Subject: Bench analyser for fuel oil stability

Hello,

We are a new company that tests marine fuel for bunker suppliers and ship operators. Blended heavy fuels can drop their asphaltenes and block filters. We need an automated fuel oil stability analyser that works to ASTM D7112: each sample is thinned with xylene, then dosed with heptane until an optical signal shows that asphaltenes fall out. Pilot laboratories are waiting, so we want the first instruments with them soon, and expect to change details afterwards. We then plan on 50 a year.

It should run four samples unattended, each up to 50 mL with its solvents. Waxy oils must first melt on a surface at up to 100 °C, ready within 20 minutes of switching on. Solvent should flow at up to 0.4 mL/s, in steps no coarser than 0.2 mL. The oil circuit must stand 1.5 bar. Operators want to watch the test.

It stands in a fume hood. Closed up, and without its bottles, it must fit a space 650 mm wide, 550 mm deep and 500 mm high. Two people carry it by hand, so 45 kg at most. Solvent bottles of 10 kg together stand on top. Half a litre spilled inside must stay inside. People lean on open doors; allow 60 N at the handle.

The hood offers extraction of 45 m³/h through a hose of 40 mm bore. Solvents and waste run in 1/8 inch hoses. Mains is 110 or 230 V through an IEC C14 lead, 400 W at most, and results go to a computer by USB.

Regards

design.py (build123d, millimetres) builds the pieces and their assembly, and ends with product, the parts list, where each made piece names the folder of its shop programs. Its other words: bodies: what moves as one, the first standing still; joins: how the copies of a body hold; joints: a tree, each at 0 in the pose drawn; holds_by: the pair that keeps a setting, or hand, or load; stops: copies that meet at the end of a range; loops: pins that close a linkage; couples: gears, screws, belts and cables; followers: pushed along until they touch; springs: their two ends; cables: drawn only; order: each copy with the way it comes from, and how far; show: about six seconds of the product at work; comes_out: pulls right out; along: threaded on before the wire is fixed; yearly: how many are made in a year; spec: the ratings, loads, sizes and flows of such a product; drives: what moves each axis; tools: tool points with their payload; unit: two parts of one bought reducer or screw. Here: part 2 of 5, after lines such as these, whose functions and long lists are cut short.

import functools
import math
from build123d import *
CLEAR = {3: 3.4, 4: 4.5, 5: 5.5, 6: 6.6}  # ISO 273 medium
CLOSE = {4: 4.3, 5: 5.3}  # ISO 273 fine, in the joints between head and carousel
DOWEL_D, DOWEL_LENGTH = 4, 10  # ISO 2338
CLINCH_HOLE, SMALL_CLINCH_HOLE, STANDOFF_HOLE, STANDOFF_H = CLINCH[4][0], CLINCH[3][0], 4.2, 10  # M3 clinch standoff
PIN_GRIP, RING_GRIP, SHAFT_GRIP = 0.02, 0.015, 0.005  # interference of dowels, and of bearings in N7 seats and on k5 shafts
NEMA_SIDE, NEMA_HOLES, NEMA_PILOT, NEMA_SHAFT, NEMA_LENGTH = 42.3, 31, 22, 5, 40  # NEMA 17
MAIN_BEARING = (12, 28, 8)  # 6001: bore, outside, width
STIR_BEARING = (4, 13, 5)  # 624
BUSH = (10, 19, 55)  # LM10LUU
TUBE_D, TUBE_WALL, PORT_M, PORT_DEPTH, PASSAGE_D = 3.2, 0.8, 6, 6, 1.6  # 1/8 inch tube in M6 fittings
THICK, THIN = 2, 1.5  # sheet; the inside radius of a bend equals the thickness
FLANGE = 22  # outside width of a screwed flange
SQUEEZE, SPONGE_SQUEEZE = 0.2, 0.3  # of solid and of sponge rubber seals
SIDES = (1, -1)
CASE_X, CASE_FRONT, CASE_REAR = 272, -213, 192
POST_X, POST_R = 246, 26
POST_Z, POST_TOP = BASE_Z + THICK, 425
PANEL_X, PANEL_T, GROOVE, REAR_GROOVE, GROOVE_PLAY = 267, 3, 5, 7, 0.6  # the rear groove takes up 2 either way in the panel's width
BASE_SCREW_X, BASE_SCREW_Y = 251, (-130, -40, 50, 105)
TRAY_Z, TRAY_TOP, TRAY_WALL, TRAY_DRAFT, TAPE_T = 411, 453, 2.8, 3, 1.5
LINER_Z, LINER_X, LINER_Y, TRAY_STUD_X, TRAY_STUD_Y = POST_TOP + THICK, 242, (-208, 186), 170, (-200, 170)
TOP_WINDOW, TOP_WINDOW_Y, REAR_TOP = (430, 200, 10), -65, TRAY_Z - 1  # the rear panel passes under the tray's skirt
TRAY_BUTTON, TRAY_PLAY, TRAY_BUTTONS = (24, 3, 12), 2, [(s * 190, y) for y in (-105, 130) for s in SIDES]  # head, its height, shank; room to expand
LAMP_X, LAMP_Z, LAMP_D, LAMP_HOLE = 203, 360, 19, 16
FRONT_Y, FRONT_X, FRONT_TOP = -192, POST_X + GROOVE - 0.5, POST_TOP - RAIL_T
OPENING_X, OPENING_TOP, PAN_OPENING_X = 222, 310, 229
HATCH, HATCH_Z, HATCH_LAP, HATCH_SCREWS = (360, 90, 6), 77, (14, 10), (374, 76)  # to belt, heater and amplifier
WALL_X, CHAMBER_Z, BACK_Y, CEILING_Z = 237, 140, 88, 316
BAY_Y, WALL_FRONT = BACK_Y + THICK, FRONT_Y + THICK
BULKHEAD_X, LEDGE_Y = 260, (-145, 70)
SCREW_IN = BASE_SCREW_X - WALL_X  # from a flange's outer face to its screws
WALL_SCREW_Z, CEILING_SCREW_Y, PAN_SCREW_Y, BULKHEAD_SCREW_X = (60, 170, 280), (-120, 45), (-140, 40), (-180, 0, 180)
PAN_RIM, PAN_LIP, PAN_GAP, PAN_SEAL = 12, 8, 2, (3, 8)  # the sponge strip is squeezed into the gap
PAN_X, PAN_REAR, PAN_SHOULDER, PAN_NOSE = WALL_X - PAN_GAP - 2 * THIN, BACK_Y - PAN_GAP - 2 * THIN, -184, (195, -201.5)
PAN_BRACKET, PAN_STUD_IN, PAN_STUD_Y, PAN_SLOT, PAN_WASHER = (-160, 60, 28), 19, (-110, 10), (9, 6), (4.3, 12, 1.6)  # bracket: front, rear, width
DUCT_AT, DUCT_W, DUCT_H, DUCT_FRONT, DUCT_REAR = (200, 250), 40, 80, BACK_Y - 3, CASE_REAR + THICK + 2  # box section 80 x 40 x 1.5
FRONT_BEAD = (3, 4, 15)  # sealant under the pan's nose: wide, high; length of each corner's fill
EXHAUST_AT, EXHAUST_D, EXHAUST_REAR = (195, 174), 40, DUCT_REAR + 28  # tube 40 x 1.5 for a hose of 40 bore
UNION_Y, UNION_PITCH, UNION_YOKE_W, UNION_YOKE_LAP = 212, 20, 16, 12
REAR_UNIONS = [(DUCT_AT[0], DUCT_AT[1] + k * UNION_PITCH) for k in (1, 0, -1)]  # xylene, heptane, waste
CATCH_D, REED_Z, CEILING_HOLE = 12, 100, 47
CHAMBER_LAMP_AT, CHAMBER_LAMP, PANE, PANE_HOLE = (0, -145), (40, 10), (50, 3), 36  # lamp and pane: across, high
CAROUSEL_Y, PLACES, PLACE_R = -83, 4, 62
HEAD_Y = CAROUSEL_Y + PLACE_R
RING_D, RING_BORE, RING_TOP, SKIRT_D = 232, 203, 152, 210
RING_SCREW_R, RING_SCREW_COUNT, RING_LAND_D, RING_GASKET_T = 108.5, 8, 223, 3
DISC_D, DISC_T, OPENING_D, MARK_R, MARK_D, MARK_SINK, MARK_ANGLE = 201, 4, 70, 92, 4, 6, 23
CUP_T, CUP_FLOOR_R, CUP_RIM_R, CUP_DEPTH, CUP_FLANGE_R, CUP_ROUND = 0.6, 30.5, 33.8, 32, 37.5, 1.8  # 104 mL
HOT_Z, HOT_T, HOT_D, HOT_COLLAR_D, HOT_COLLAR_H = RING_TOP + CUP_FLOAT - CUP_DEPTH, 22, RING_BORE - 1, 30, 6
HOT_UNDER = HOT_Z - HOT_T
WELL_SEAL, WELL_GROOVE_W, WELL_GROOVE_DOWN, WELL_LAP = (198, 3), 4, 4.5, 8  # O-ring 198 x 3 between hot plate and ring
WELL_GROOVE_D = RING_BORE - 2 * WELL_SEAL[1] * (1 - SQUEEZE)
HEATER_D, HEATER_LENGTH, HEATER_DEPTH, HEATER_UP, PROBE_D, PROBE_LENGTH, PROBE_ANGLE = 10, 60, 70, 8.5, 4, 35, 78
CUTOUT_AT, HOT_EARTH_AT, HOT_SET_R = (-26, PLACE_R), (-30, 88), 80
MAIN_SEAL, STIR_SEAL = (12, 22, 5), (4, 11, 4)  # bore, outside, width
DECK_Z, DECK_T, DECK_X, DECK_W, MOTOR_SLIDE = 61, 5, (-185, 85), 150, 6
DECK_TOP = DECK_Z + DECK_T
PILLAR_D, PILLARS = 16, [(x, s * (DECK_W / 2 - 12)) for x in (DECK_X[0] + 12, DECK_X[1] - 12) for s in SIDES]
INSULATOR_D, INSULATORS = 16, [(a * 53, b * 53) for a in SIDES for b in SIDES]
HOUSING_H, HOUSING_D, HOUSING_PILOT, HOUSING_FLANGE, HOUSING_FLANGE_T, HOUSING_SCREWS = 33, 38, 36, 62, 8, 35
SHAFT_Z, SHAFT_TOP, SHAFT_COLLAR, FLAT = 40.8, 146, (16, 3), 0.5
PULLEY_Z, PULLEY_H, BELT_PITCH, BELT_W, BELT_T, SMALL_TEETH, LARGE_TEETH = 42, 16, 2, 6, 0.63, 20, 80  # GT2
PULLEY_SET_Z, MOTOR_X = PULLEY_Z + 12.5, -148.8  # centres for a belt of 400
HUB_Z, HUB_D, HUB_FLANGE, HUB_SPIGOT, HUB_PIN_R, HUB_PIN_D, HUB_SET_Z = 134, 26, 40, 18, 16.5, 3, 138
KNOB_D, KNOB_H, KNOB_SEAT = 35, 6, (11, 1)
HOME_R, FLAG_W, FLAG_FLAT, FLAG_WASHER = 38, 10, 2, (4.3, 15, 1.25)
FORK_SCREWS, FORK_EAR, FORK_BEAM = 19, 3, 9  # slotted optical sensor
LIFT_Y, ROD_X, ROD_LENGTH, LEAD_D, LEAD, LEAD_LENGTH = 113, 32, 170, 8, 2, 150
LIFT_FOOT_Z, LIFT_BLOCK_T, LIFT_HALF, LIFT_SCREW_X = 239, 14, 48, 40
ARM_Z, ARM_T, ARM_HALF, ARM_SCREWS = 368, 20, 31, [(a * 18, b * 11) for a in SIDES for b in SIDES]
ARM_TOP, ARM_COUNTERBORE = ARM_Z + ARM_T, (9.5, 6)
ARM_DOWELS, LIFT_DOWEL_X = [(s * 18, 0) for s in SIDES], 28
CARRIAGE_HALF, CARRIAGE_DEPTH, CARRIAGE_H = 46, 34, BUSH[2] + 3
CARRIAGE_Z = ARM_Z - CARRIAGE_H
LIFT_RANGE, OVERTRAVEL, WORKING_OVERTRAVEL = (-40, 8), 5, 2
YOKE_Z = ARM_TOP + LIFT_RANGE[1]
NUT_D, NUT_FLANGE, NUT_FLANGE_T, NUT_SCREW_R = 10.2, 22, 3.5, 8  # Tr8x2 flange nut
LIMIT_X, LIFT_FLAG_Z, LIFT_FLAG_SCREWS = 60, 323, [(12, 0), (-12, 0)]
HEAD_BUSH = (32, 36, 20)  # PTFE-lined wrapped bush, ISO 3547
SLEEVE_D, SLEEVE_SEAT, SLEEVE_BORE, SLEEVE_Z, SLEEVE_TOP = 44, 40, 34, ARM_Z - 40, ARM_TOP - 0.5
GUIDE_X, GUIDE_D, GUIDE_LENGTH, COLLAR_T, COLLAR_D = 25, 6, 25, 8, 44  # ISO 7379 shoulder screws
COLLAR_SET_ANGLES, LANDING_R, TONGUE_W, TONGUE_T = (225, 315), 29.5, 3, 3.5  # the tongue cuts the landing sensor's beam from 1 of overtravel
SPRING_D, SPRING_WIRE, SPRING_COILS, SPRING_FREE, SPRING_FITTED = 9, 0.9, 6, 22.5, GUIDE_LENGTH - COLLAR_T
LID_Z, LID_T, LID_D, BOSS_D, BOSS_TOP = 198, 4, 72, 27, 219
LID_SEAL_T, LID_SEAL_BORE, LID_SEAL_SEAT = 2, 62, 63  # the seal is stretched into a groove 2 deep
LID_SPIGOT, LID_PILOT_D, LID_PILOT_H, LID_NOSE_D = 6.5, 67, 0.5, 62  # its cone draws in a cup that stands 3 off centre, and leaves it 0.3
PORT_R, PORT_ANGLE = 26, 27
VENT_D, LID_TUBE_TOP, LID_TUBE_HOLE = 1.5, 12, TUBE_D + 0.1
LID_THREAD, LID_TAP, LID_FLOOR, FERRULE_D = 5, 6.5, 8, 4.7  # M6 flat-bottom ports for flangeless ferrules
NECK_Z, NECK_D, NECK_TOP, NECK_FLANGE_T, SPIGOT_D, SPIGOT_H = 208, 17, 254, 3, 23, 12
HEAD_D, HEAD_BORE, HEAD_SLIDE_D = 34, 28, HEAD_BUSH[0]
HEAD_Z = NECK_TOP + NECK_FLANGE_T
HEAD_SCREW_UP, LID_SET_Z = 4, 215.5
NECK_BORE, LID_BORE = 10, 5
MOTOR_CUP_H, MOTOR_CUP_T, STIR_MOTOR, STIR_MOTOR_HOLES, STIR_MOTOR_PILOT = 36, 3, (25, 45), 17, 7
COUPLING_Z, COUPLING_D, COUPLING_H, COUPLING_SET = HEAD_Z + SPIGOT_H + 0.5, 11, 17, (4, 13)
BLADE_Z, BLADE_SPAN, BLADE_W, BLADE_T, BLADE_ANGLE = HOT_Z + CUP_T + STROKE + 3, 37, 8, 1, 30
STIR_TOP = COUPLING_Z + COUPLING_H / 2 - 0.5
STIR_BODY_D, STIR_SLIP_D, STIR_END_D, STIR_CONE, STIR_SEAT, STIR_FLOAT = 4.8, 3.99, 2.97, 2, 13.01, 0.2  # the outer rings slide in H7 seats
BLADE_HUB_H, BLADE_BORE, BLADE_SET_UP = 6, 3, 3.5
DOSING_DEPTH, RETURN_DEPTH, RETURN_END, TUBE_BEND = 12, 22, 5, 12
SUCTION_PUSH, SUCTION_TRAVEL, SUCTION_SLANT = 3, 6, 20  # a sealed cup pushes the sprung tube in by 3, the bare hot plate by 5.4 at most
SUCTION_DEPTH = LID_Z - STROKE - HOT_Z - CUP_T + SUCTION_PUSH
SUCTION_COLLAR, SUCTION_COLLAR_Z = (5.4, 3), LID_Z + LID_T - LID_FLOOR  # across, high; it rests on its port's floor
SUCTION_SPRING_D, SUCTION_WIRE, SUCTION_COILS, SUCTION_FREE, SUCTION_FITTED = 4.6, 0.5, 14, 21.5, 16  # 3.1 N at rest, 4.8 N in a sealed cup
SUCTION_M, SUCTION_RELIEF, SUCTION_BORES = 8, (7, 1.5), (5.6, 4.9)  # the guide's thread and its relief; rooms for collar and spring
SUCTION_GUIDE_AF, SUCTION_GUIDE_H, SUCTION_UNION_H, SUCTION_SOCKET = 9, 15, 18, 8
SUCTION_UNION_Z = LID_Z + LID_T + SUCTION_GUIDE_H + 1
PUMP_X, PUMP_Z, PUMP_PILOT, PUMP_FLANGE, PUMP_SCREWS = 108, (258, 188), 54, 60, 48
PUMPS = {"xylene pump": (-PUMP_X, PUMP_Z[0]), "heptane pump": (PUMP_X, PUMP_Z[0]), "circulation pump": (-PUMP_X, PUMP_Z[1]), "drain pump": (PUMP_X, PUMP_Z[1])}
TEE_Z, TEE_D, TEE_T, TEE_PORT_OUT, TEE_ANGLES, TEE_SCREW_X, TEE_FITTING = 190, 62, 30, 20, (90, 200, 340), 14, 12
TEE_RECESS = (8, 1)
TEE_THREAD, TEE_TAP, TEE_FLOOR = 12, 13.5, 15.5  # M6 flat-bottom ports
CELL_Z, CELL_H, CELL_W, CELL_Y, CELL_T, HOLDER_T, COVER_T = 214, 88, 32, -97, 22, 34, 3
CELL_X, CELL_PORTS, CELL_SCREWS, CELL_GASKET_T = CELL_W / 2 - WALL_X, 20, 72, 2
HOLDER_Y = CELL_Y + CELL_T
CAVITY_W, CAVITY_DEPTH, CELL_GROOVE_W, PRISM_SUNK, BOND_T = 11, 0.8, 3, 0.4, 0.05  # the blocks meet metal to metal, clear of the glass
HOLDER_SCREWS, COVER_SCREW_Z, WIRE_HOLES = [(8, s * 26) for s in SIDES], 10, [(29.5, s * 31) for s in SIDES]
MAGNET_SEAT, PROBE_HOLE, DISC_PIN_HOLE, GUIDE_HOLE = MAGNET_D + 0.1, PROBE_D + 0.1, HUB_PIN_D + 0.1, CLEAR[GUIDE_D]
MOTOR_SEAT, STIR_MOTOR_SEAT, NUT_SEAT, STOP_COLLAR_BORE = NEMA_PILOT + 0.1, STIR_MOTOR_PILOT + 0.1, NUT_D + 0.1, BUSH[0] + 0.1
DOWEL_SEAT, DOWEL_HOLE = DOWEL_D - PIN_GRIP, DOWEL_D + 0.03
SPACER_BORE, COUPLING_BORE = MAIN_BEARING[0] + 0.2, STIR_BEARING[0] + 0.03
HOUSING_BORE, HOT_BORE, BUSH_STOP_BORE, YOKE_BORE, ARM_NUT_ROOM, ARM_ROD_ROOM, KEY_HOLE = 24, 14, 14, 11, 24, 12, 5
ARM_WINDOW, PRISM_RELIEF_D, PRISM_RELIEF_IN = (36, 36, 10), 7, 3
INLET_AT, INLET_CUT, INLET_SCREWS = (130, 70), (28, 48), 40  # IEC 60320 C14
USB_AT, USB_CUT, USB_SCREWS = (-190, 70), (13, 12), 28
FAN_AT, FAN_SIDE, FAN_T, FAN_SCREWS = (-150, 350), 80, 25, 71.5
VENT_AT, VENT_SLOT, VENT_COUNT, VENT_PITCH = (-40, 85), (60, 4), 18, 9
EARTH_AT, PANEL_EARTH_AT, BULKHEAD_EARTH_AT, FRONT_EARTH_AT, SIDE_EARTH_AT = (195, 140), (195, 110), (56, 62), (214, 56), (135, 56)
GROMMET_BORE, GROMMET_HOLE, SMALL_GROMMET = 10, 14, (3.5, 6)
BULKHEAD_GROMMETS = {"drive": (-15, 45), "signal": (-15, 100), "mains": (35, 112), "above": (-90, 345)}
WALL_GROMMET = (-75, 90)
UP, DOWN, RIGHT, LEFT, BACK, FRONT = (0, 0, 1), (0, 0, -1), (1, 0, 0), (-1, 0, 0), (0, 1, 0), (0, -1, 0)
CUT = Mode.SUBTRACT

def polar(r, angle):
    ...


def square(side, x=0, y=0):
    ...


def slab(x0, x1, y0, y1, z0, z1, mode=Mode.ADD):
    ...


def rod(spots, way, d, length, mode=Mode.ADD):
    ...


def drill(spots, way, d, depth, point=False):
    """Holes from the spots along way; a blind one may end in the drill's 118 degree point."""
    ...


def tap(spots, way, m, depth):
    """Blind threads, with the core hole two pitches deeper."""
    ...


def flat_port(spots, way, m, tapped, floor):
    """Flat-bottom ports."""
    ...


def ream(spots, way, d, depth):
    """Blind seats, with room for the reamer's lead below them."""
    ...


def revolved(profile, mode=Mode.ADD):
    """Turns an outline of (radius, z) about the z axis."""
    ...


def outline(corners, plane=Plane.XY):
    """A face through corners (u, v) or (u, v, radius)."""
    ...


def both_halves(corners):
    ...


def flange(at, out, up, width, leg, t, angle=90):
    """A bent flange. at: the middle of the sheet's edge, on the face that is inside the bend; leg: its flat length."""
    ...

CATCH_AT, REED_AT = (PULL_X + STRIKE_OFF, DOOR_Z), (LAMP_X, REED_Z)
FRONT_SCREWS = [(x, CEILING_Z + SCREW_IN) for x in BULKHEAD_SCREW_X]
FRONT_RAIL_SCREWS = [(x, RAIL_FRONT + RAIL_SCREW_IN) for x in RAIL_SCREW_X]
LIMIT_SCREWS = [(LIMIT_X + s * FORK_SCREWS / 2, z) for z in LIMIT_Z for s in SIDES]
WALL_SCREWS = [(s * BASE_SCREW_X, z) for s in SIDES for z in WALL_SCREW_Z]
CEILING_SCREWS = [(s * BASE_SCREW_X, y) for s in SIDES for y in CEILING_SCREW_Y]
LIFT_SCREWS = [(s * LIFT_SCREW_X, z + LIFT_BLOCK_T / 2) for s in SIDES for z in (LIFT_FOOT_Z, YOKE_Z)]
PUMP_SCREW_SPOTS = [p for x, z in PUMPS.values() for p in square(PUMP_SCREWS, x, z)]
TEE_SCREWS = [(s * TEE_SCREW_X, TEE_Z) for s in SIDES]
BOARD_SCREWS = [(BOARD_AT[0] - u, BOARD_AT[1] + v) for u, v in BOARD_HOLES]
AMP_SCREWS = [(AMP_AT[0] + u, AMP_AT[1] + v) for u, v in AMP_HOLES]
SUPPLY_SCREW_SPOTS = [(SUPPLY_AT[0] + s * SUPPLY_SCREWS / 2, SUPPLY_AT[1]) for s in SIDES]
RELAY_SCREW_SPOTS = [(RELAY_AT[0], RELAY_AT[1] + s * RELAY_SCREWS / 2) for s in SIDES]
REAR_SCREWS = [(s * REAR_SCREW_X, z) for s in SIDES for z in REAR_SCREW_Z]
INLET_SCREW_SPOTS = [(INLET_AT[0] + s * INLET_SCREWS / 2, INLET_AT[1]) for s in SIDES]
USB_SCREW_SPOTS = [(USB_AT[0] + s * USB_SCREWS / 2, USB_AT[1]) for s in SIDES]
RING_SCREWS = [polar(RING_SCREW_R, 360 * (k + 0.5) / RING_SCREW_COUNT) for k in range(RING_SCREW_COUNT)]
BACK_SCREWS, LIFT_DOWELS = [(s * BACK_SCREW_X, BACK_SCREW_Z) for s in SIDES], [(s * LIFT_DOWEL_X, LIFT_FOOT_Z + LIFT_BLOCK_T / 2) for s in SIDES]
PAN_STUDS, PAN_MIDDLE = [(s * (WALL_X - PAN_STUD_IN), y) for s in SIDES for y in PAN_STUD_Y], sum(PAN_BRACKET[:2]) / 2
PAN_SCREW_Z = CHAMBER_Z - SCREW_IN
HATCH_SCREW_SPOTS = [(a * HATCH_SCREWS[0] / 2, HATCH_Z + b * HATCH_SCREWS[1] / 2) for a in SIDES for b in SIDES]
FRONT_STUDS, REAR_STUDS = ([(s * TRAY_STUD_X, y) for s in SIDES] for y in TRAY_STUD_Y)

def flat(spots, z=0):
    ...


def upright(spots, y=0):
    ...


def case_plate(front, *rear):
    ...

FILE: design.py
def make_top_plate():
    """Ties the posts; its window opens the way to head and lamp once the tray is off."""
    rear = CASE_REAR - 2 * THICK
    with BuildPart() as plate:
        case_plate(CASE_FRONT, (POST_X, CASE_REAR - 0.5), (POST_X, rear))
        flange((0, rear, 0), BACK, DOWN, 2 * POST_X - 6, FLANGE - THICK, THICK)
        with BuildSketch():
            with Locations((0, TOP_WINDOW_Y)):
                RectangleRounded(*TOP_WINDOW)
        extrude(amount=THICK, mode=CUT)
        drill(flat(FRONT_STUDS + REAR_STUDS), UP, CLEAR[4], THICK)
        drill(flat(TRAY_BUTTONS[2:]), UP, TRAY_BUTTON[0] + 3 * TRAY_PLAY, THICK)
    return plate.part


def make_tray_liner():
    """Carries the tray's floor on strips of foam; four nuts on its studs hold it from below."""
    with BuildPart() as liner:
        extrude(outline(both_halves([(LINER_X, y, 6) for y in LINER_Y])), THIN, dir=UP)
        drill(flat(FRONT_STUDS + REAR_STUDS), UP, 4, THIN)
        drill(flat(FRONT_RAIL_SCREWS), UP, 10, THIN)
        drill(flat(TRAY_BUTTONS), UP, TRAY_BUTTON[2] + 2 * TRAY_PLAY, THIN)
    return liner.part


def make_front_panel():
    over_pan = CHAMBER_Z + PAN_RIM + 1
    opening = [(PAN_OPENING_X, CHAMBER_Z - THIN, 1), (PAN_OPENING_X, over_pan, 1), (OPENING_X, over_pan, 1), (OPENING_X, OPENING_TOP, 5)]
    with BuildPart() as panel:
        slab(-FRONT_X, FRONT_X, 0, THICK, POST_Z, FRONT_TOP)
        extrude(outline(both_halves(opening), Plane.XZ), THICK, dir=BACK, mode=CUT)
        with BuildSketch(Plane.XZ):
            with Locations((0, HATCH_Z)):
                RectangleRounded(*HATCH)
        extrude(amount=THICK, dir=BACK, mode=CUT)
        drill(upright(HATCH_SCREW_SPOTS), BACK, CLINCH_HOLE, THICK)
        drill(upright([FRONT_EARTH_AT]), BACK, 4, THICK)
        drill(upright([*FRONT_SCREWS, CATCH_AT]), BACK, CLEAR[4], THICK)
        drill(upright([REED_AT]), BACK, 8.3, THICK)
        drill(upright([(LAMP_X, LAMP_Z)]), BACK, LAMP_HOLE + 0.3, THICK)
    return panel.part


def make_service_cover():
    """Earthed by its screws, under whose heads it is left bare."""
    with BuildPart() as cover:
        with BuildSketch(Plane.XZ):
            with Locations((0, HATCH_Z)):
                RectangleRounded(HATCH[0] + 2 * HATCH_LAP[0], HATCH[1] + 2 * HATCH_LAP[1], 5)
        extrude(amount=THIN, dir=FRONT)
        drill(upright(HATCH_SCREW_SPOTS), FRONT, CLEAR[4], THIN)
    return cover.part


def duct_section(grow):
    """The duct's outline, moved out by grow, in the plane y = 0."""
    with BuildSketch(Plane.XZ) as section:
        RectangleRounded(DUCT_W + 2 * grow, DUCT_H + 2 * grow, 2 * THIN + grow)
    return section.sketch


def make_hose_duct():
    """Welded all round into the bulkhead. It takes the three hoses from the chamber to the outside, shut off from the electrics."""
    with BuildPart() as duct:
        extrude(duct_section(0), DUCT_REAR - DUCT_FRONT, dir=BACK)
        extrude(duct_section(-THIN), DUCT_REAR - DUCT_FRONT, dir=BACK, mode=CUT)
    return duct.part


def make_exhaust_tube():
    """Welded all round into the bulkhead, just over the pan's rim, where the heavy vapour lies; the hose to the fume hood's extraction, 45 m3/h, is clamped on its end."""
    return make_ring(EXHAUST_D - 2 * THIN, EXHAUST_D, EXHAUST_REAR - DUCT_FRONT)


def make_union_yoke():
    """Welded into the duct's mouth, it holds the rear unions with all their joints outside the case; y = 0 is its back."""
    half = DUCT_H / 2 - 3 * THIN - 0.1
    with BuildPart() as yoke:
        slab(-UNION_YOKE_W / 2, UNION_YOKE_W / 2, -THIN, 0, -half, half)
        for s in SIDES:
            flange((0, -THIN, s * half), (0, 0, s), FRONT, UNION_YOKE_W, UNION_Y - DUCT_REAR + UNION_YOKE_LAP - 2 * THIN, THIN)
        drill([(0, 0, z - DUCT_AT[1]) for _, z in REAR_UNIONS], FRONT, PORT_M + 0.3, THIN)
    return yoke.part


def make_rear_panel():
    with BuildPart() as panel:
        with BuildSketch(Plane.XZ):
            with Locations((0, (POST_Z + REAR_TOP) / 2)):
                RectangleRounded(2 * PANEL_X, REAR_TOP - POST_Z - 0.6, 3)
            with Locations(INLET_AT):
                RectangleRounded(INLET_CUT[0] + 0.4, INLET_CUT[1] + 0.4, 1, mode=CUT)
            with Locations(USB_AT):
                RectangleRounded(*USB_CUT, 1, mode=CUT)
            with Locations(VENT_AT), GridLocations(VENT_PITCH, 0, VENT_COUNT, 1):
                SlotOverall(*VENT_SLOT, rotation=90, mode=CUT)
            for step in range(-4, 5):
                with Locations((FAN_AT[0] + 8 * step, FAN_AT[1])):
                    SlotOverall(round(2 * math.sqrt(38 ** 2 - (8 * step) ** 2)), 5, rotation=90, mode=CUT)
        extrude(amount=THICK, dir=BACK)
        drill(upright(REAR_SCREWS + square(FAN_SCREWS, *FAN_AT)), BACK, CLEAR[4], THICK)
        drill(upright(INLET_SCREW_SPOTS), BACK, SMALL_CLINCH_HOLE, THICK)
        drill(upright(USB_SCREW_SPOTS), BACK, CLEAR[3], THICK)
        extrude(Pos(*upright([DUCT_AT])) * duct_section(1), THICK, dir=BACK, mode=CUT)
        drill(upright([EXHAUST_AT]), BACK, EXHAUST_D + 2, THICK)
        drill(upright([PANEL_EARTH_AT]), BACK, 4, THICK)
    return panel.part


def make_bulkhead():
    """The chamber's back wall: it carries pumps, lift and electrics, and parts them from the solvents."""
    low, high = POST_Z + 2 * THICK, POST_TOP - 2 * THICK
    with BuildPart() as wall:
        slab(-BULKHEAD_X, BULKHEAD_X, 0, THICK, low, high)
        flange((0, THICK, low), DOWN, BACK, 2 * WALL_X, FLANGE - 2 * THICK, THICK)
        flange((0, THICK, high), UP, BACK, 2 * WALL_X, FLANGE - 2 * THICK, THICK)
        extrude(outline(both_halves([(ARM_HALF + 2, ARM_Z + LIFT_RANGE[0] - 2, 2), (ARM_HALF + 2, YOKE_Z + 2, 2)]), Plane.XZ), THICK, dir=BACK, mode=CUT)
        drill([(x, SCREW_IN, POST_Z) for x in BULKHEAD_SCREW_X], UP, CLINCH_HOLE, THICK)
        drill(upright(PUMPS.values()), BACK, PUMP_PILOT + 0.4, THICK)
        drill(upright(WALL_SCREWS + LIFT_SCREWS + PUMP_SCREW_SPOTS + TEE_SCREWS), BACK, CLEAR[4], THICK)
        drill(upright(SUPPLY_SCREW_SPOTS), BACK, CLEAR[3], THICK)
        drill(upright(LIFT_DOWELS), BACK, DOWEL_HOLE, THICK)
        drill(upright(RELAY_SCREW_SPOTS + BACK_SCREWS), BACK, CLINCH_HOLE, THICK)
        drill(upright(BOARD_SCREWS), BACK, STANDOFF_HOLE, THICK)
        drill(upright(LIMIT_SCREWS), BACK, SMALL_CLINCH_HOLE, THICK)
        drill(upright(BULKHEAD_GROMMETS.values()), BACK, GROMMET_HOLE, THICK)
        extrude(Pos(*upright([DUCT_AT])) * duct_section(0.2), THICK, dir=BACK, mode=CUT)
        drill(upright([EXHAUST_AT]), BACK, EXHAUST_D + 0.4, THICK)
        drill(upright([BULKHEAD_EARTH_AT]), BACK, 4, THICK)
    return wall.part


def make_right_wall():
    """x = 0 is the face toward the chamber."""
    low, high, rear, leg = POST_Z + 2 * THIN, CEILING_Z - 2 * THIN, BACK_Y - 2 * THIN, FLANGE - 2 * THIN
    middle, length = sum(LEDGE_Y) / 2, LEDGE_Y[1] - LEDGE_Y[0]
    with BuildPart() as wall:
        slab(0, THIN, WALL_FRONT, rear, low, high)
        flange((THIN, middle, low), DOWN, RIGHT, length, leg, THIN)
        flange((THIN, middle, high), UP, RIGHT, length, leg, THIN)
        flange((THIN, rear, WALL_SCREW_Z[1]), BACK, RIGHT, WALL_SCREW_Z[2] - WALL_SCREW_Z[0] + 30, leg, THIN)
        drill([(SCREW_IN, y, POST_Z) for y in BASE_SCREW_Y[:3]], UP, CLEAR[4], THIN)
        drill([(SCREW_IN, y, CEILING_Z) for y in CEILING_SCREW_Y], DOWN, CLINCH_HOLE, THIN)
        drill([(SCREW_IN, BACK_Y, z) for z in WALL_SCREW_Z], FRONT, CLINCH_HOLE, THIN)
        drill([(0, y, PAN_SCREW_Z) for y in PAN_SCREW_Y], RIGHT, CLEAR[4], THIN)
    return wall.part


def make_left_wall():
    with BuildPart() as wall:
        add(make_right_wall())
        mirror(about=Plane.YZ, mode=Mode.REPLACE)
        drill([(0, HOLDER_Y + y, CELL_Z + z) for y, z in HOLDER_SCREWS], LEFT, CLEAR[4], THIN)
        drill([(0, HOLDER_Y + y, CELL_Z + z) for y, z in WIRE_HOLES], LEFT, SMALL_GROMMET[1], THIN)
        drill([(0, y, z) for y, z in AMP_SCREWS], LEFT, STANDOFF_HOLE, THIN)
        drill([(0, *WALL_GROMMET)], LEFT, GROMMET_HOLE, THIN)
    return wall.part


PAN_PLAN = both_halves([PAN_NOSE, (PAN_X, PAN_SHOULDER), (PAN_X, PAN_REAR)])


def make_chamber_floor():
    """A pan for 0.7 L, its rims bent up and its corners welded tight; more runs out over the low front lip. z = 0 is its top."""
    corners = [Vector(c) for c in PAN_PLAN]
    sides = [b - a for a, b in zip(corners, corners[1:] + corners[:1])]
    ears = [THIN * math.tan(math.radians(a.get_angle(b)) / 2) - 0.2 for a, b in zip(sides[-1:] + sides, sides)]  # by these the rims meet
    with BuildPart() as pan:
        extrude(outline(PAN_PLAN), THIN, dir=DOWN)
        for corner, side, first, last in zip(corners, sides, ears, ears[1:] + ears[:1]):
            along, out = side.normalized(), side.normalized().cross(Vector(UP))
            high = PAN_LIP if out.Y < -0.99 else PAN_RIM
            flange(corner + side / 2, out, UP, side.length - 1, high - THIN, THIN)
            rim = outline([(-first, THIN), (side.length + last, THIN), (side.length + last, high), (-first, high)], Plane(corner + out * THIN, x_dir=along, z_dir=out))
            extrude(rim, THIN, dir=out)
        drill([(0, CAROUSEL_Y, 0)], DOWN, SKIRT_D + 0.6, THIN)
        drill([(u, CAROUSEL_Y + v, 0) for u, v in RING_SCREWS], DOWN, CLEAR[3], THIN)
    return pan.part


def make_pan_bracket():
    """Carries the chamber floor on a wall; its slots let it be pushed out to the wall. x = 0 lies on the wall, z = 0 under the floor."""
    front, rear, width = PAN_BRACKET
    with BuildPart() as bracket:
        with BuildSketch():
            with Locations((-width / 2 - THIN, 0)):
                Rectangle(width - 2 * THIN, rear - front)
            with Locations(*[(-PAN_STUD_IN, y - PAN_MIDDLE) for y in PAN_STUD_Y]):
                SlotOverall(*PAN_SLOT, mode=CUT)
        extrude(amount=-THIN)
        flange((-2 * THIN, 0, -THIN), RIGHT, DOWN, rear - front, FLANGE - 2 * THIN, THIN)
        drill([(0, y - PAN_MIDDLE, THIN - SCREW_IN) for y in PAN_SCREW_Y], LEFT, CLINCH_HOLE, THIN)
    return bracket.part


def make_pan_seal():
    """One strip round the pan's sides and rear."""
    (thick, high), x, y = PAN_SEAL, WALL_X - PAN_GAP, BACK_Y - PAN_GAP
    with BuildPart() as seal:
        slab(-x - thick, x + thick, PAN_SHOULDER, y + thick, 0, high)
        slab(-x, x, PAN_SHOULDER, y, 0, high, CUT)
    return seal.part


def make_front_seal():
    """Sealant that carries the pan's seal on round both front corners and under the nose, against the front panel; z = 0 is the pan's top."""
    wide, high, corner = FRONT_BEAD
    with BuildSketch(Plane.XY.offset(-THIN)) as plan:
        add(outline(PAN_PLAN))
        offset(amount=2 * THIN, kind=Kind.INTERSECTION)
    with BuildPart() as pan:
        extrude(plan.sketch, PAN_RIM + THIN, dir=UP)
        fillet(pan.edges().group_by(Axis.Z)[0], 2 * THIN)
    with BuildPart() as seal:
        slab(-WALL_X, WALL_X, WALL_FRONT, WALL_FRONT + wide, -THIN - high, -THIN)
        for s in SIDES:
            slab(s * (WALL_X - corner), s * WALL_X, WALL_FRONT, PAN_SHOULDER, -THIN - high, PAN_RIM)
        add(pan.part, mode=CUT)
        drill([(0, CAROUSEL_Y, 0)], DOWN, SKIRT_D + 0.6, THIN + high)
    return seal.part


def make_ceiling():
    front = WALL_FRONT + 2 * THICK
    with BuildPart() as ceiling:
        extrude(outline(both_halves([(WALL_X + 4, front), (WALL_X + 4, LEDGE_Y[0]), (WALL_X + FLANGE, LEDGE_Y[0], 3), (WALL_X + FLANGE, BACK_Y - 0.3, 3)])), THICK, dir=UP)
        flange((0, front, THICK), FRONT, UP, 2 * OPENING_X, FLANGE - 2 * THICK, THICK)
        drill([(x, WALL_FRONT, SCREW_IN) for x in BULKHEAD_SCREW_X], BACK, CLINCH_HOLE, THICK)
        drill(flat(CEILING_SCREWS), UP, CLEAR[4], THICK)
        drill([(0, HEAD_Y, 0)], UP, CEILING_HOLE, THICK)
        drill(flat([CHAMBER_LAMP_AT]), UP, PANE_HOLE, THICK)
    return ceiling.part


def make_tray_tape():
    with BuildPart() as tape:
        slab(-240, 240, -12.5, 12.5, 0, TAPE_T)
    return tape.part


# ---------------------------------------------------------------- carousel
def bush(outside, bore, length, edge=0.3):
    """The outline of a plain ring with broken outer edges."""
    return [(bore / 2, 0), (outside / 2 - edge, 0), (outside / 2, edge), (outside / 2, length - edge), (outside / 2 - edge, length), (bore / 2, length)]


def turned(profile):
    with BuildPart() as part:
        revolved(profile)
    return part.part


def make_deck():
    """; the origin is on the carousel's axis."""
    with BuildPart() as deck:
        with BuildSketch():
            with Locations((sum(DECK_X) / 2, 0)):
                RectangleRounded(DECK_X[1] - DECK_X[0], DECK_W, 8)
            with Locations(*square(NEMA_HOLES, MOTOR_X)):
                SlotCenterToCenter(MOTOR_SLIDE, 3.6, mode=CUT)  # the motor slides to tension the belt
            with Locations((MOTOR_X, 0)):
                SlotCenterToCenter(MOTOR_SLIDE, NEMA_PILOT + 0.4, mode=CUT)
        extrude(amount=DECK_T)
        drill([(0, 0, 0)], UP, HOUSING_PILOT + 0.3, DECK_T)
        drill(flat(PILLARS), UP, CLOSE[5], DECK_T)
        drill(flat(INSULATORS + square(HOUSING_SCREWS)), UP, CLEAR[4], DECK_T)
    return deck.part


PILLAR_H, PILLAR_THREAD = DECK_Z - POST_Z, 11


def make_deck_pillar():
    with BuildPart() as pillar:
        revolved(bush(PILLAR_D, 0, PILLAR_H, 0.5))
        tap([(0, 0, 0)], UP, 5, PILLAR_THREAD)
        tap([(0, 0, PILLAR_H)], DOWN, 5, PILLAR_THREAD)
    return pillar.part


def make_insulator():
    return turned(bush(INSULATOR_D, CLEAR[4], HOT_UNDER - DECK_TOP, 0.5))


def make_bearing_housing():
    seat, width, flange_top = (MAIN_BEARING[1] - RING_GRIP) / 2, MAIN_BEARING[2], DECK_T + HOUSING_FLANGE_T
    with BuildPart() as housing:
        revolved([(seat + 0.5, 0), (HOUSING_PILOT / 2 - 0.5, 0), (HOUSING_PILOT / 2, 0.5), (HOUSING_PILOT / 2, DECK_T), (HOUSING_FLANGE / 2, DECK_T),
                  (HOUSING_FLANGE / 2, flange_top - 0.5), (HOUSING_FLANGE / 2 - 0.5, flange_top), (HOUSING_D / 2, flange_top), (HOUSING_D / 2, HOUSING_H - 0.5),
                  (HOUSING_D / 2 - 0.5, HOUSING_H), (seat + 0.5, HOUSING_H), (seat, HOUSING_H - 0.5), (seat, HOUSING_H - width), (HOUSING_BORE / 2, HOUSING_H - width),
                  (HOUSING_BORE / 2, width), (seat, width), (seat, 0.5)])
        drill(flat(square(HOUSING_SCREWS), DECK_T), UP, 4, HOUSING_FLANGE_T)
    return housing.part


SHAFT_LENGTH, SHAFT_SHOULDER = SHAFT_TOP - SHAFT_Z, DECK_Z + HOUSING_H - SHAFT_Z
SHAFT_FLATS = [(z - SHAFT_Z - 3, z - SHAFT_Z + 3) for z in (PULLEY_SET_Z, HUB_SET_Z)]
SHAFT_THREAD, SHAFT_STEP, SHAFT_SLIP_D = 11, DECK_Z - SHAFT_Z - 1, MAIN_BEARING[0] - 0.03


def make_carousel_shaft():
    seat, slip, (collar, high) = (MAIN_BEARING[0] + SHAFT_GRIP) / 2, SHAFT_SLIP_D / 2, SHAFT_COLLAR
    with BuildPart() as shaft:
        revolved([(0, 0), (slip - 0.5, 0), (slip, 0.5), (slip, SHAFT_STEP), (seat, SHAFT_STEP + 0.5), (seat, SHAFT_SHOULDER), (collar / 2, SHAFT_SHOULDER), (collar / 2, SHAFT_SHOULDER + high),
                  (slip, SHAFT_SHOULDER + high), (slip, SHAFT_LENGTH - 1), (slip - 0.5, SHAFT_LENGTH), (0, SHAFT_LENGTH)])
        tap([(0, 0, 0)], UP, 4, SHAFT_THREAD)
        tap([(0, 0, SHAFT_LENGTH)], DOWN, 5, SHAFT_THREAD + 2)
        for z0, z1 in SHAFT_FLATS:
            slab(MAIN_BEARING[0] / 2 - FLAT, 10, -10, 10, z0, z1, CUT)
        slab(MAIN_BEARING[0] / 2 - FLAG_FLAT, 10, -10, 10, 0, FLAG_FLAT, CUT)
    return shaft.part

def make_bearing_spacer():
    return turned(bush(SHAFT_COLLAR[0], SPACER_BORE, DECK_Z - PULLEY_Z - PULLEY_H))


def make_bearing_sleeve():
    """Between the inner rings, so that the screw in the shaft's end doesn't load the balls."""
    return turned(bush(SHAFT_COLLAR[0], SPACER_BORE, HOUSING_H - 2 * MAIN_BEARING[2]))


def make_home_flag():
    """Clocked by the flat on the shaft's lower end, it passes through the home sensor; z = 0 is its top."""
    reach, hole = HOME_R - 1.5 * THIN, MAIN_BEARING[0] / 2 + 0.05
    with BuildPart() as flag:
        with BuildSketch():
            Circle(10)
            Circle(hole, mode=CUT)
            with Locations((hole - FLAG_FLAT, 0)):
                Rectangle(reach - hole + FLAG_FLAT, FLAG_W, align=(Align.MIN, Align.CENTER))
        extrude(amount=-THIN)
        flange((reach, 0, -THIN), RIGHT, DOWN, FLAG_W, PULLEY_Z - POST_Z - FORK_BEAM + 2.5 - 2 * THIN, THIN)
    return flag.part


HEATER_MOUTH = (0, HOT_D / 2, HEATER_UP)
PROBE_MOUTH, PROBE_WAY = (*polar(HOT_D / 2, PROBE_ANGLE), HEATER_UP), (*polar(-1, PROBE_ANGLE), 0)
HOT_SET = [(0, HOT_SET_R), polar(HOT_SET_R, PROBE_ANGLE)]


def make_hot_plate():
    top, (_, seal, wide) = HOT_T + HOT_COLLAR_H, MAIN_SEAL
    low, high = (HOT_T - WELL_GROOVE_DOWN - s * WELL_GROOVE_W / 2 for s in SIDES)
    with BuildPart() as plate:
        revolved([(HOT_BORE / 2, 0), (HOT_D / 2 - 0.5, 0), (HOT_D / 2, 0.5), (HOT_D / 2, low), (WELL_GROOVE_D / 2, low), (WELL_GROOVE_D / 2, high), (HOT_D / 2, high),
                  (HOT_D / 2, HOT_T - 0.5), (HOT_D / 2 - 0.5, HOT_T), (HOT_COLLAR_D / 2, HOT_T), (HOT_COLLAR_D / 2, top),
                  (seal / 2 + 0.5, top), (seal / 2, top - 0.5), (seal / 2, top - wide), (HOT_BORE / 2, top - wide)])
        drill([HEATER_MOUTH], FRONT, HEATER_D, HEATER_DEPTH)
        drill([HEATER_MOUTH], FRONT, HEATER_D - 0.2, HEATER_DEPTH + 0.5, point=True)
        drill([PROBE_MOUTH], PROBE_WAY, PROBE_HOLE, PROBE_LENGTH, point=True)
        tap(flat([*INSULATORS, CUTOUT_AT, HOT_EARTH_AT]), UP, 4, 9)
        drill(flat(HOT_SET), UP, 3, HEATER_UP)
    return plate.part


def make_well_ring():
    """Its skirt slides over the hot plate's O-ring, and its gasket lies outside the screws; z = 0 lies on the chamber floor."""
    top, low, r, rebate = RING_TOP - CHAMBER_Z, HOT_Z - WELL_LAP - CHAMBER_Z, RING_D / 2, RING_GASKET_T * (1 - SPONGE_SQUEEZE)
    with BuildPart() as ring:
        revolved([(RING_BORE / 2, low + 2), (RING_BORE / 2 + 0.8, low), (SKIRT_D / 2 - 0.5, low), (SKIRT_D / 2, low + 0.5), (SKIRT_D / 2, 0), (RING_LAND_D / 2, 0),
                  (RING_LAND_D / 2, rebate), (r - 1, rebate), (r - 1, 4), (r, 4), (r, top - 1.5), (r - 1.5, top), (RING_BORE / 2 + 0.5, top), (RING_BORE / 2, top - 0.5)])
        tap(flat(RING_SCREWS), UP, 3, 7)
    return ring.part


def make_ring_gasket():
    return make_ring(RING_LAND_D, RING_D - 2, RING_GASKET_T)


DISC_Z = RING_TOP - DISC_T
PLACE_SPOTS = [polar(PLACE_R, 90 + 360 * k / PLACES) for k in range(PLACES)]


def make_hub():
    seat, top, bore = DISC_Z - HUB_Z, RING_TOP - HUB_Z - 0.5, MAIN_BEARING[0] / 2
    with BuildPart() as hub:
        revolved([(bore + 0.5, 0), (HUB_D / 2 - 0.5, 0), (HUB_D / 2, 0.5), (HUB_D / 2, seat - 5), (HUB_FLANGE / 2, seat - 5), (HUB_FLANGE / 2, seat),
                  (HUB_SPIGOT / 2 - 0.03, seat), (HUB_SPIGOT / 2 - 0.03, top - 0.5), (HUB_SPIGOT / 2 - 0.5, top), (CLEAR[5] / 2, top), (CLEAR[5] / 2, SHAFT_TOP - HUB_Z),
                  (bore, SHAFT_TOP - HUB_Z), (bore, 0.5)])
        drill([(*polar(HUB_PIN_R, 45), seat)], DOWN, HUB_PIN_D - PIN_GRIP, 5)
        drill([(0, 0, HUB_SET_Z - HUB_Z)], RIGHT, 4, HUB_D / 2)
    return hub.part


def make_carousel_disc():
    marks = [polar(MARK_R, 360 * k / PLACES - MARK_ANGLE) for k in range(PLACES)]
    with BuildPart() as disc:
        rod([(0, 0, 0)], UP, DISC_D, DISC_T)
        drill(flat(PLACE_SPOTS), UP, OPENING_D, DISC_T)
        drill([(0, 0, 0)], UP, HUB_SPIGOT, DISC_T)
        drill([(*polar(HUB_PIN_R, 45), 0)], UP, DISC_PIN_HOLE, DISC_T)
        with Locations(*flat(marks, DISC_T)):
            CounterSinkHole(MARK_D / 2, MARK_SINK / 2, DISC_T, 90)
    return disc.part


def make_knob():
    with BuildPart() as knob:
        revolved([(CLEAR[5] / 2, 0), (KNOB_D / 2, 0), (KNOB_D / 2, KNOB_H - 2.5), (KNOB_D / 2 - 4, KNOB_H), (CLEAR[5] / 2, KNOB_H)])
        drill([(0, 0, KNOB_H)], DOWN, *KNOB_SEAT)
    return knob.part


def cup_section():
    """Half the cup's wall; z = 0 is the inside of its floor."""
    lean = math.atan2(CUP_RIM_R - CUP_FLOOR_R, CUP_DEPTH)
    shift = CUP_T * (1 / math.cos(lean) - math.tan(lean))
    return outline([(0, 0), (CUP_FLOOR_R, 0, CUP_ROUND), (CUP_RIM_R, CUP_DEPTH, CUP_ROUND), (CUP_FLANGE_R, CUP_DEPTH), (CUP_FLANGE_R, CUP_DEPTH - CUP_T),
                    (CUP_RIM_R + shift, CUP_DEPTH - CUP_T, CUP_ROUND - CUP_T), (CUP_FLOOR_R + shift, -CUP_T, CUP_ROUND + CUP_T), (0, -CUP_T)], Plane.XZ)


def make_cup():
    with BuildPart() as cup:
        revolve(cup_section(), Axis.Z)
    return cup.part


# ---------------------------------------------------------------- lift
RODS = [(s * ROD_X, 0) for s in SIDES]
LIFT_REAR, ROD_SET = 22, 14


def lift_block():
    """Holds the rods' ends against the bulkhead; the origin is on the lead screw."""
    front = BAY_Y - LIFT_Y
    extrude(outline(both_halves([(LIFT_HALF, front), (LIFT_HALF, ROD_SET, 4), (ROD_X - 4, ROD_SET, 7.5), (ROD_X - 10, LIFT_REAR, 3)])), LIFT_BLOCK_T, dir=UP)
    drill(flat(RODS), UP, BUSH[0], LIFT_BLOCK_T)
    tap([(s * LIFT_SCREW_X, front, LIFT_BLOCK_T / 2) for s in SIDES], BACK, 4, 10)
    drill(flat(RODS, LIFT_BLOCK_T / 2), BACK, 4, ROD_SET + 2)


def make_lift_foot():
    with BuildPart() as foot:
        lift_block()
        drill([(0, 0, 0)], UP, MOTOR_SEAT, LIFT_BLOCK_T)
        drill(flat(square(NEMA_HOLES)), UP, CLEAR[3], LIFT_BLOCK_T)
        ream([(x, BAY_Y - LIFT_Y, z - LIFT_FOOT_Z) for x, z in LIFT_DOWELS], BACK, DOWEL_SEAT, DOWEL_LENGTH - THICK)
    return foot.part


def make_lift_yoke():
    with BuildPart() as yoke:
        lift_block()
        drill([(0, 0, 0)], UP, YOKE_BORE, LIFT_BLOCK_T)
    return yoke.part


STOP_COLLAR_D, STOP_COLLAR_H = 22, CARRIAGE_Z + LIFT_RANGE[0] - LIFT_FOOT_Z - LIFT_BLOCK_T


def make_stop_collar():
    with BuildPart() as collar:
        revolved(bush(STOP_COLLAR_D, STOP_COLLAR_BORE, STOP_COLLAR_H, 0.5))
        drill([(0, 0, STOP_COLLAR_H / 2)], BACK, 4, STOP_COLLAR_D / 2)
    return collar.part


NUT_SCREWS = [polar(NUT_SCREW_R, 90 * k) for k in range(4)]


def make_carriage():
    high = CARRIAGE_H
    with BuildPart() as carriage:
        slab(-CARRIAGE_HALF, CARRIAGE_HALF, -CARRIAGE_DEPTH / 2, CARRIAGE_DEPTH / 2, 0, high)
        drill(flat(RODS, high), DOWN, BUSH[1], BUSH[2])
        drill(flat(RODS), UP, BUSH_STOP_BORE, high)
        drill([(0, 0, 0)], UP, NUT_SEAT, high)
        tap(flat(NUT_SCREWS, high), DOWN, 3, 8)
        tap(flat(ARM_SCREWS, high), DOWN, 5, 13)
        ream(flat(ARM_DOWELS, high), DOWN, DOWEL_SEAT, DOWEL_LENGTH / 2)
        tap([(x, CARRIAGE_DEPTH / 2, LIFT_FLAG_Z - CARRIAGE_Z + z) for x, z in LIFT_FLAG_SCREWS], FRONT, 3, 6)
    return carriage.part


def make_lift_arm():
    """Reaches through the bulkhead to the head; the origin is on the lead screw."""
    reach, half = HEAD_Y - LIFT_Y, CARRIAGE_DEPTH / 2
    with BuildPart() as arm:
        extrude(outline(both_halves([(ARM_HALF, reach - 25, 15), (ARM_HALF, -half, 5.5), (CARRIAGE_HALF, -half, 2), (CARRIAGE_HALF, half, 2)])), ARM_T, dir=UP)
        drill([(0, reach, 0)], UP, SLEEVE_SEAT, ARM_T)
        drill([(0, 0, 0)], UP, ARM_NUT_ROOM, ARM_T)
        drill(flat(RODS), UP, ARM_ROD_ROOM, ARM_T)
        drill(flat(ARM_SCREWS), UP, CLEAR[5], ARM_T)
        drill(flat(ARM_SCREWS, ARM_T), DOWN, *ARM_COUNTERBORE)
        drill(flat(ARM_DOWELS), UP, DOWEL_HOLE, ARM_T)
        tap([(s * GUIDE_X, reach, ARM_T) for s in SIDES], DOWN, 5, 12)
        tap([(s * FORK_SCREWS / 2, reach + LANDING_R, ARM_T) for s in SIDES], DOWN, 3, 6.5)
        with BuildSketch():
            with Locations((0, -half - ARM_WINDOW[1])):
                RectangleRounded(*ARM_WINDOW)
        extrude(amount=ARM_T, mode=CUT)
    return arm.part


SLEEVE_H = SLEEVE_TOP - SLEEVE_Z


def make_head_sleeve():
    """Bonded into the arm up to its shoulder. Its two bushes guide the head over 59.5: a push at the suction tube locks it only at a friction of 1.1."""
    (_, outside, length), r, spigot, shoulder = HEAD_BUSH, SLEEVE_D / 2, SLEEVE_SEAT / 2 - 0.02, ARM_Z - SLEEVE_Z
    seat, bore = outside / 2, SLEEVE_BORE / 2
    with BuildPart() as sleeve:
        revolved([(seat + 0.5, 0), (r - 1, 0), (r, 1), (r, shoulder), (spigot, shoulder), (spigot, SLEEVE_H - 0.5), (spigot - 0.5, SLEEVE_H), (seat + 0.5, SLEEVE_H),
                  (seat, SLEEVE_H - 0.5), (seat, SLEEVE_H - length), (bore, SLEEVE_H - length), (bore, length), (seat, length), (seat, 0.5)])
    return sleeve.part


def make_lift_flag():
    """On the back of the carriage; its finger reaches the limit sensors on the bulkhead."""
    end = LIMIT_X - 1.5 * THIN
    with BuildPart() as flag:
        slab(-19, end, 0, THIN, -FLAG_W / 2, FLAG_W / 2)
        flange((end, 0, 0), RIGHT, FRONT, FLAG_W, LIFT_Y + CARRIAGE_DEPTH / 2 - BAY_Y - FORK_BEAM + 2.5 - THIN, THIN)
        drill(upright(LIFT_FLAG_SCREWS), BACK, CLEAR[3], THIN)
    return flag.part


TONGUE_ROOT = COLLAR_D / 2 + 2


def make_head_collar():
    """The head hangs by it on the arm, pressed down by two springs, whose screws pass it with room. Its tongue rises into the landing sensor when the lid meets a cup, or the head an obstacle."""
    with BuildPart() as collar:
        with BuildSketch():
            Circle(COLLAR_D / 2)
            SlotCenterToCenter(2 * GUIDE_X, 14)
            Rectangle(TONGUE_W, LANDING_R + 3, align=(Align.CENTER, Align.MIN))
            fillet([v for v in vertices() if abs(math.hypot(v.X, v.Y) - COLLAR_D / 2) < 0.01 and abs(v.Y) > 1], 4)
        extrude(amount=COLLAR_T)
        slab(-COLLAR_D / 2, COLLAR_D / 2, TONGUE_ROOT, COLLAR_D, 0, COLLAR_T - TONGUE_T, CUT)
        drill([(0, 0, 0)], UP, HEAD_SLIDE_D, COLLAR_T)
        drill([(s * GUIDE_X, 0, 0) for s in SIDES], UP, GUIDE_HOLE, COLLAR_T)
        for angle in COLLAR_SET_ANGLES:
            drill([(0, 0, COLLAR_T / 2)], (*polar(1, angle), 0), 4, COLLAR_D / 2 + 1)
    return collar.part


def make_head_spring():
    with BuildPart() as spring:
        rod([(0, 0, 0)], UP, SPRING_D, SPRING_FITTED)
        drill([(0, 0, 0)], UP, SPRING_D - 2 * SPRING_WIRE, SPRING_FITTED)
    return spring.part


# ---------------------------------------------------------------- head
HEAD_H, HEAD_SHOULDER = ARM_TOP + COLLAR_T - HEAD_Z, SLEEVE_Z - OVERTRAVEL - HEAD_Z
LID_PORTS = {"suction": PORT_ANGLE, "xylene": 180 - PORT_ANGLE, "return": 180 + PORT_ANGLE, "heptane": -PORT_ANGLE}


def make_head_tube():
    slide = HEAD_SLIDE_D / 2 - 0.03
    with BuildPart() as tube:
        revolved([(HEAD_BORE / 2, 0), (HEAD_D / 2, 0), (HEAD_D / 2, HEAD_SHOULDER), (slide, HEAD_SHOULDER), (slide, HEAD_H - 0.5), (slide - 0.5, HEAD_H), (HEAD_BORE / 2, HEAD_H)])
        drill([(HEAD_D / 2, 0, HEAD_SCREW_UP)], LEFT, CLEAR[3], HEAD_D)
    return tube.part


def make_motor_cup():
    """Carries the stirrer motor inside the head tube."""
    r, bore = HEAD_BORE / 2 - 0.15, SPIGOT_D / 2
    with BuildPart() as cup:
        revolved([(bore + 0.5, 0), (r, 0), (r, MOTOR_CUP_H - 0.5), (r - 0.5, MOTOR_CUP_H), (STIR_MOTOR_SEAT / 2, MOTOR_CUP_H),
                  (STIR_MOTOR_SEAT / 2, MOTOR_CUP_H - MOTOR_CUP_T), (bore, MOTOR_CUP_H - MOTOR_CUP_T), (bore, 0.5)])
        drill([(0, s * STIR_MOTOR_HOLES / 2, MOTOR_CUP_H) for s in SIDES], DOWN, CLEAR[3], MOTOR_CUP_T)
        drill([(r, 0, HEAD_SCREW_UP)], LEFT, CLEAR[3], 2 * r)
        drill([(0, 0, COUPLING_Z + COUPLING_SET[1] - HEAD_Z)], RIGHT, KEY_HOLE, r)  # for the coupling's key
    return cup.part


NECK_H = HEAD_Z + SPIGOT_H - NECK_Z


def make_neck():
    """Holds the stirrer's bearings, between head tube and lid; the lower one floats."""
    r, spigot, seat, wide, low = NECK_D / 2 - 0.015, SPIGOT_D / 2 - 0.02, STIR_SEAT / 2, STIR_BEARING[2], NECK_TOP - NECK_Z
    with BuildPart() as neck:
        revolved([(seat + 0.3, 0), (r - 0.5, 0), (r, 0.5), (r, low), (HEAD_D / 2 - 1, low), (HEAD_D / 2, low + 1), (HEAD_D / 2, low + NECK_FLANGE_T), (spigot, low + NECK_FLANGE_T),
                  (spigot, NECK_H - 0.5), (spigot - 0.5, NECK_H), (seat + 0.3, NECK_H), (seat, NECK_H - 0.3), (seat, NECK_H - wide), (NECK_BORE / 2, NECK_H - wide),
                  (NECK_BORE / 2, wide + STIR_FLOAT), (seat, wide + STIR_FLOAT), (seat, 0.3)])
        drill([(SPIGOT_D / 2, 0, HEAD_Z + HEAD_SCREW_UP - NECK_Z)], LEFT, 3, SPIGOT_D)
    return neck.part


def make_lid():
    top, floor, root, pilot, (_, seal, wide) = BOSS_TOP - LID_Z, NECK_Z - LID_Z, LID_SEAL_SEAT / 2, LID_PILOT_D / 2, STIR_SEAL
    suction, *others = ports = [(*polar(PORT_R, a), LID_T) for a in LID_PORTS.values()]
    with BuildPart() as lid:
        revolved([(LID_BORE / 2, -LID_SPIGOT), (LID_NOSE_D / 2, -LID_SPIGOT), (pilot, -LID_SEAL_T - LID_PILOT_H), (pilot, -LID_SEAL_T), (root, -LID_SEAL_T), (root, 0),
                  (LID_D / 2, 0), (LID_D / 2, LID_T - 0.5), (LID_D / 2 - 0.5, LID_T), (BOSS_D / 2, LID_T), (BOSS_D / 2, top - 1), (BOSS_D / 2 - 1, top),
                  (NECK_D / 2 + 0.5, top), (NECK_D / 2, top - 0.5), (NECK_D / 2, floor), (seal / 2, floor), (seal / 2, floor - wide - 0.5), (LID_BORE / 2, floor - wide - 0.5)])
        flat_port(others, DOWN, PORT_M, LID_TAP, LID_FLOOR)  # the ferrule's face seals on a floor 2.5 thick
        flat_port([suction], DOWN, SUCTION_M, LID_TAP, LID_FLOOR)
        drill(ports, DOWN, LID_TUBE_HOLE, LID_T + LID_SPIGOT)
        drill([(0, PORT_R, LID_T)], DOWN, VENT_D, LID_T + LID_SPIGOT)  # vent: dosing builds no pressure
        drill([(0, 0, LID_SET_Z - LID_Z)], BACK, 4, BOSS_D / 2)
    return lid.part


def make_lid_seal():
    return turned([(LID_SEAL_BORE / 2, 0), (LID_D / 2, 0), (LID_D / 2, LID_SEAL_T), (LID_SEAL_BORE / 2, LID_SEAL_T)])


def make_coupling():
    with BuildPart() as coupling:
        revolved(bush(COUPLING_D, COUPLING_BORE, COUPLING_H))
        drill([(0, 0, z) for z in COUPLING_SET], RIGHT, 3, COUPLING_D / 2)
    return coupling.part


STIR_LENGTH, STIR_FLAT, STIR_END = STIR_TOP - BLADE_Z, 6.5, BLADE_T + BLADE_HUB_H
STIR_BEARING_Z = (NECK_Z, NECK_Z + NECK_H - STIR_BEARING[2])


def stirrer_outline():
    """From below: the propeller's seat, a cone that leads the seal on, and two bearing seats with a shoulder each."""
    end, slip, seat, body = STIR_END_D / 2, STIR_SLIP_D / 2, (STIR_BEARING[0] + SHAFT_GRIP) / 2, STIR_BODY_D / 2
    (low, high), wide = (z - BLADE_Z for z in STIR_BEARING_Z), STIR_BEARING[2]
    return [(end - 0.3, 0), (end, 0.3), (end, STIR_END), (slip, STIR_END + STIR_CONE), (slip, low - 0.5), (seat, low), (seat, low + wide), (body, low + wide),
            (body, high), (seat, high), (seat, high + wide), (slip, high + wide + 0.5), (slip, STIR_LENGTH - 0.3), (slip - 0.3, STIR_LENGTH)]


def make_stirrer_shaft():
    with BuildPart() as shaft:
        revolved([(0, 0), *stirrer_outline(), (0, STIR_LENGTH)])
        slab(STIR_BEARING[0] / 2 - FLAT, 3, -3, 3, STIR_LENGTH - STIR_FLAT, STIR_LENGTH, CUT)
        slab(BLADE_BORE / 2 - FLAT, 3, -3, 3, 0, STIR_FLAT, CUT)
    return shaft.part


def make_propeller_hub():
    """Welded on the propeller; once its set screw is out, lid and seal come off downward."""
    with BuildPart() as hub:
        revolved(bush(BLADE_W, BLADE_BORE, BLADE_HUB_H))
        drill([(0, 0, BLADE_SET_UP)], RIGHT, 3, BLADE_W / 2)
    return hub.part


def make_propeller():
    """Two blades, each with its leading edge bent up."""
    root = 5.5
    with BuildPart() as propeller:
        with BuildSketch():
            Rectangle(BLADE_SPAN, BLADE_W / 2)
            Circle(BLADE_W / 2)
        extrude(amount=BLADE_T)
        for s in SIDES:
            flange((s * (BLADE_SPAN / 2 + root) / 2, s * BLADE_W / 4, BLADE_T), (0, s, 0), UP, BLADE_SPAN / 2 - root, BLADE_W / 2, BLADE_T, BLADE_ANGLE)
        drill([(0, 0, 0)], UP, BLADE_BORE + 0.2, BLADE_T)
    return propeller.part


def tube_along(corners, radius=TUBE_BEND):
    with BuildPart() as tube:
        with BuildLine() as path:
            if len(corners) > 2:
                FilletPolyline(*corners, radius=radius)
            else:
                Line(*corners)
        with BuildSketch(Plane(corners[0], z_dir=Vector(corners[1]) - Vector(corners[0]))):
            Circle(TUBE_D / 2)
            Circle(TUBE_D / 2 - TUBE_WALL, mode=CUT)
        sweep(path=path.line)
    return tube.part


def make_suction_tube():
    """The lid's tubes have z = 0 at its underside. This one is sprung: it stands on the cup's floor, on a slant that the floor can't shut,
    and as the head rises it holds the cup down with 3 to 5 N until the seal has peeled off."""
    with BuildPart() as tube:
        add(tube_along([(0, 0, SUCTION_UNION_Z + SUCTION_SOCKET - LID_Z), (0, 0, -SUCTION_DEPTH)]))
        split(bisect_by=Plane((-TUBE_D / 2, 0, -SUCTION_DEPTH), z_dir=Vector(UP).rotate(Axis.Y, -SUCTION_SLANT)))
    return tube.part


def make_suction_collar():
    """Laser-welded on the suction tube: the seat of its spring, and its stop both ways."""
    across, high = SUCTION_COLLAR
    return turned(bush(across, TUBE_D, high, 0.1))


SUCTION_SPRING_Z = SUCTION_COLLAR_Z + SUCTION_COLLAR[1]


def make_suction_spring():
    return make_ring(SUCTION_SPRING_D - 2 * SUCTION_WIRE, SUCTION_SPRING_D, SUCTION_FITTED)


def make_suction_guide():
    """Screwed into the lid, it houses the suction tube's spring and guides the tube's upper end; z = 0 lies on the lid."""
    r, (relief, wide), seat = SUCTION_M / 2, SUCTION_RELIEF, SUCTION_SPRING_Z - LID_Z - LID_T
    with BuildPart() as guide:
        hexagon(SUCTION_GUIDE_AF, 0, SUCTION_GUIDE_H)
        revolved([(0, -LID_THREAD), (r - 0.4, -LID_THREAD), (r, 0.4 - LID_THREAD), (r, -wide), (relief / 2, -wide), (relief / 2, 0), (0, 0)])
        for d, top in zip((*SUCTION_BORES, LID_TUBE_HOLE), (seat + SUCTION_TRAVEL, seat + SUCTION_FITTED, SUCTION_GUIDE_H)):
            drill([(0, 0, -LID_THREAD)], UP, d, LID_THREAD + top)
    return guide.part


def make_dosing_tube():
    return tube_along([(0, 0, LID_TUBE_TOP), (0, 0, -DOSING_DEPTH)])


RETURN_PATH = [(0, 0, LID_TUBE_TOP), (0, 0, -RETURN_DEPTH), (RETURN_END - PORT_R, 0, -RETURN_DEPTH)]


def make_return_tube():
    return tube_along(RETURN_PATH)


# ---------------------------------------------------------------- tee and detector
def make_tee_block():
    """Divides the suction line between circulation and drain pump; z = 0 lies on the bulkhead."""
    with BuildPart() as tee:
        revolved([(0, 0), (TEE_D / 2, 0), (TEE_D / 2, TEE_T - 1.5), (TEE_D / 2 - 1.5, TEE_T), (0, TEE_T)])
        for angle in TEE_ANGLES:
            mouth, way = [(*polar(TEE_D / 2, angle), TEE_PORT_OUT)], (*polar(-1, angle), 0)
            flat_port(mouth, way, PORT_M, TEE_TAP, TEE_FLOOR)  # the ferrule's face seals on the floor
            drill(mouth, way, TUBE_D, TEE_D / 2, point=True)
        drill([(0, 0, TEE_T)], DOWN, *TEE_RECESS)
        tap([(s * TEE_SCREW_X, 0, 0) for s in SIDES], UP, 4, 12)
    return tee.part


CELL_PORT_SPOTS = [(0, s * CELL_PORTS / 2) for s in SIDES]
CELL_SCREW_SPOTS = [(0, s * CELL_SCREWS / 2) for s in SIDES]


def cavity(band, plane):
    """The measuring cavity's outline, or a band along the inside of it."""
    with BuildSketch(plane) as shape:
        SlotCenterToCenter(CELL_PORTS, CAVITY_W, rotation=90)
        if band:
            SlotCenterToCenter(CELL_PORTS, CAVITY_W - 2 * band, rotation=90, mode=CUT)
    return shape.sketch
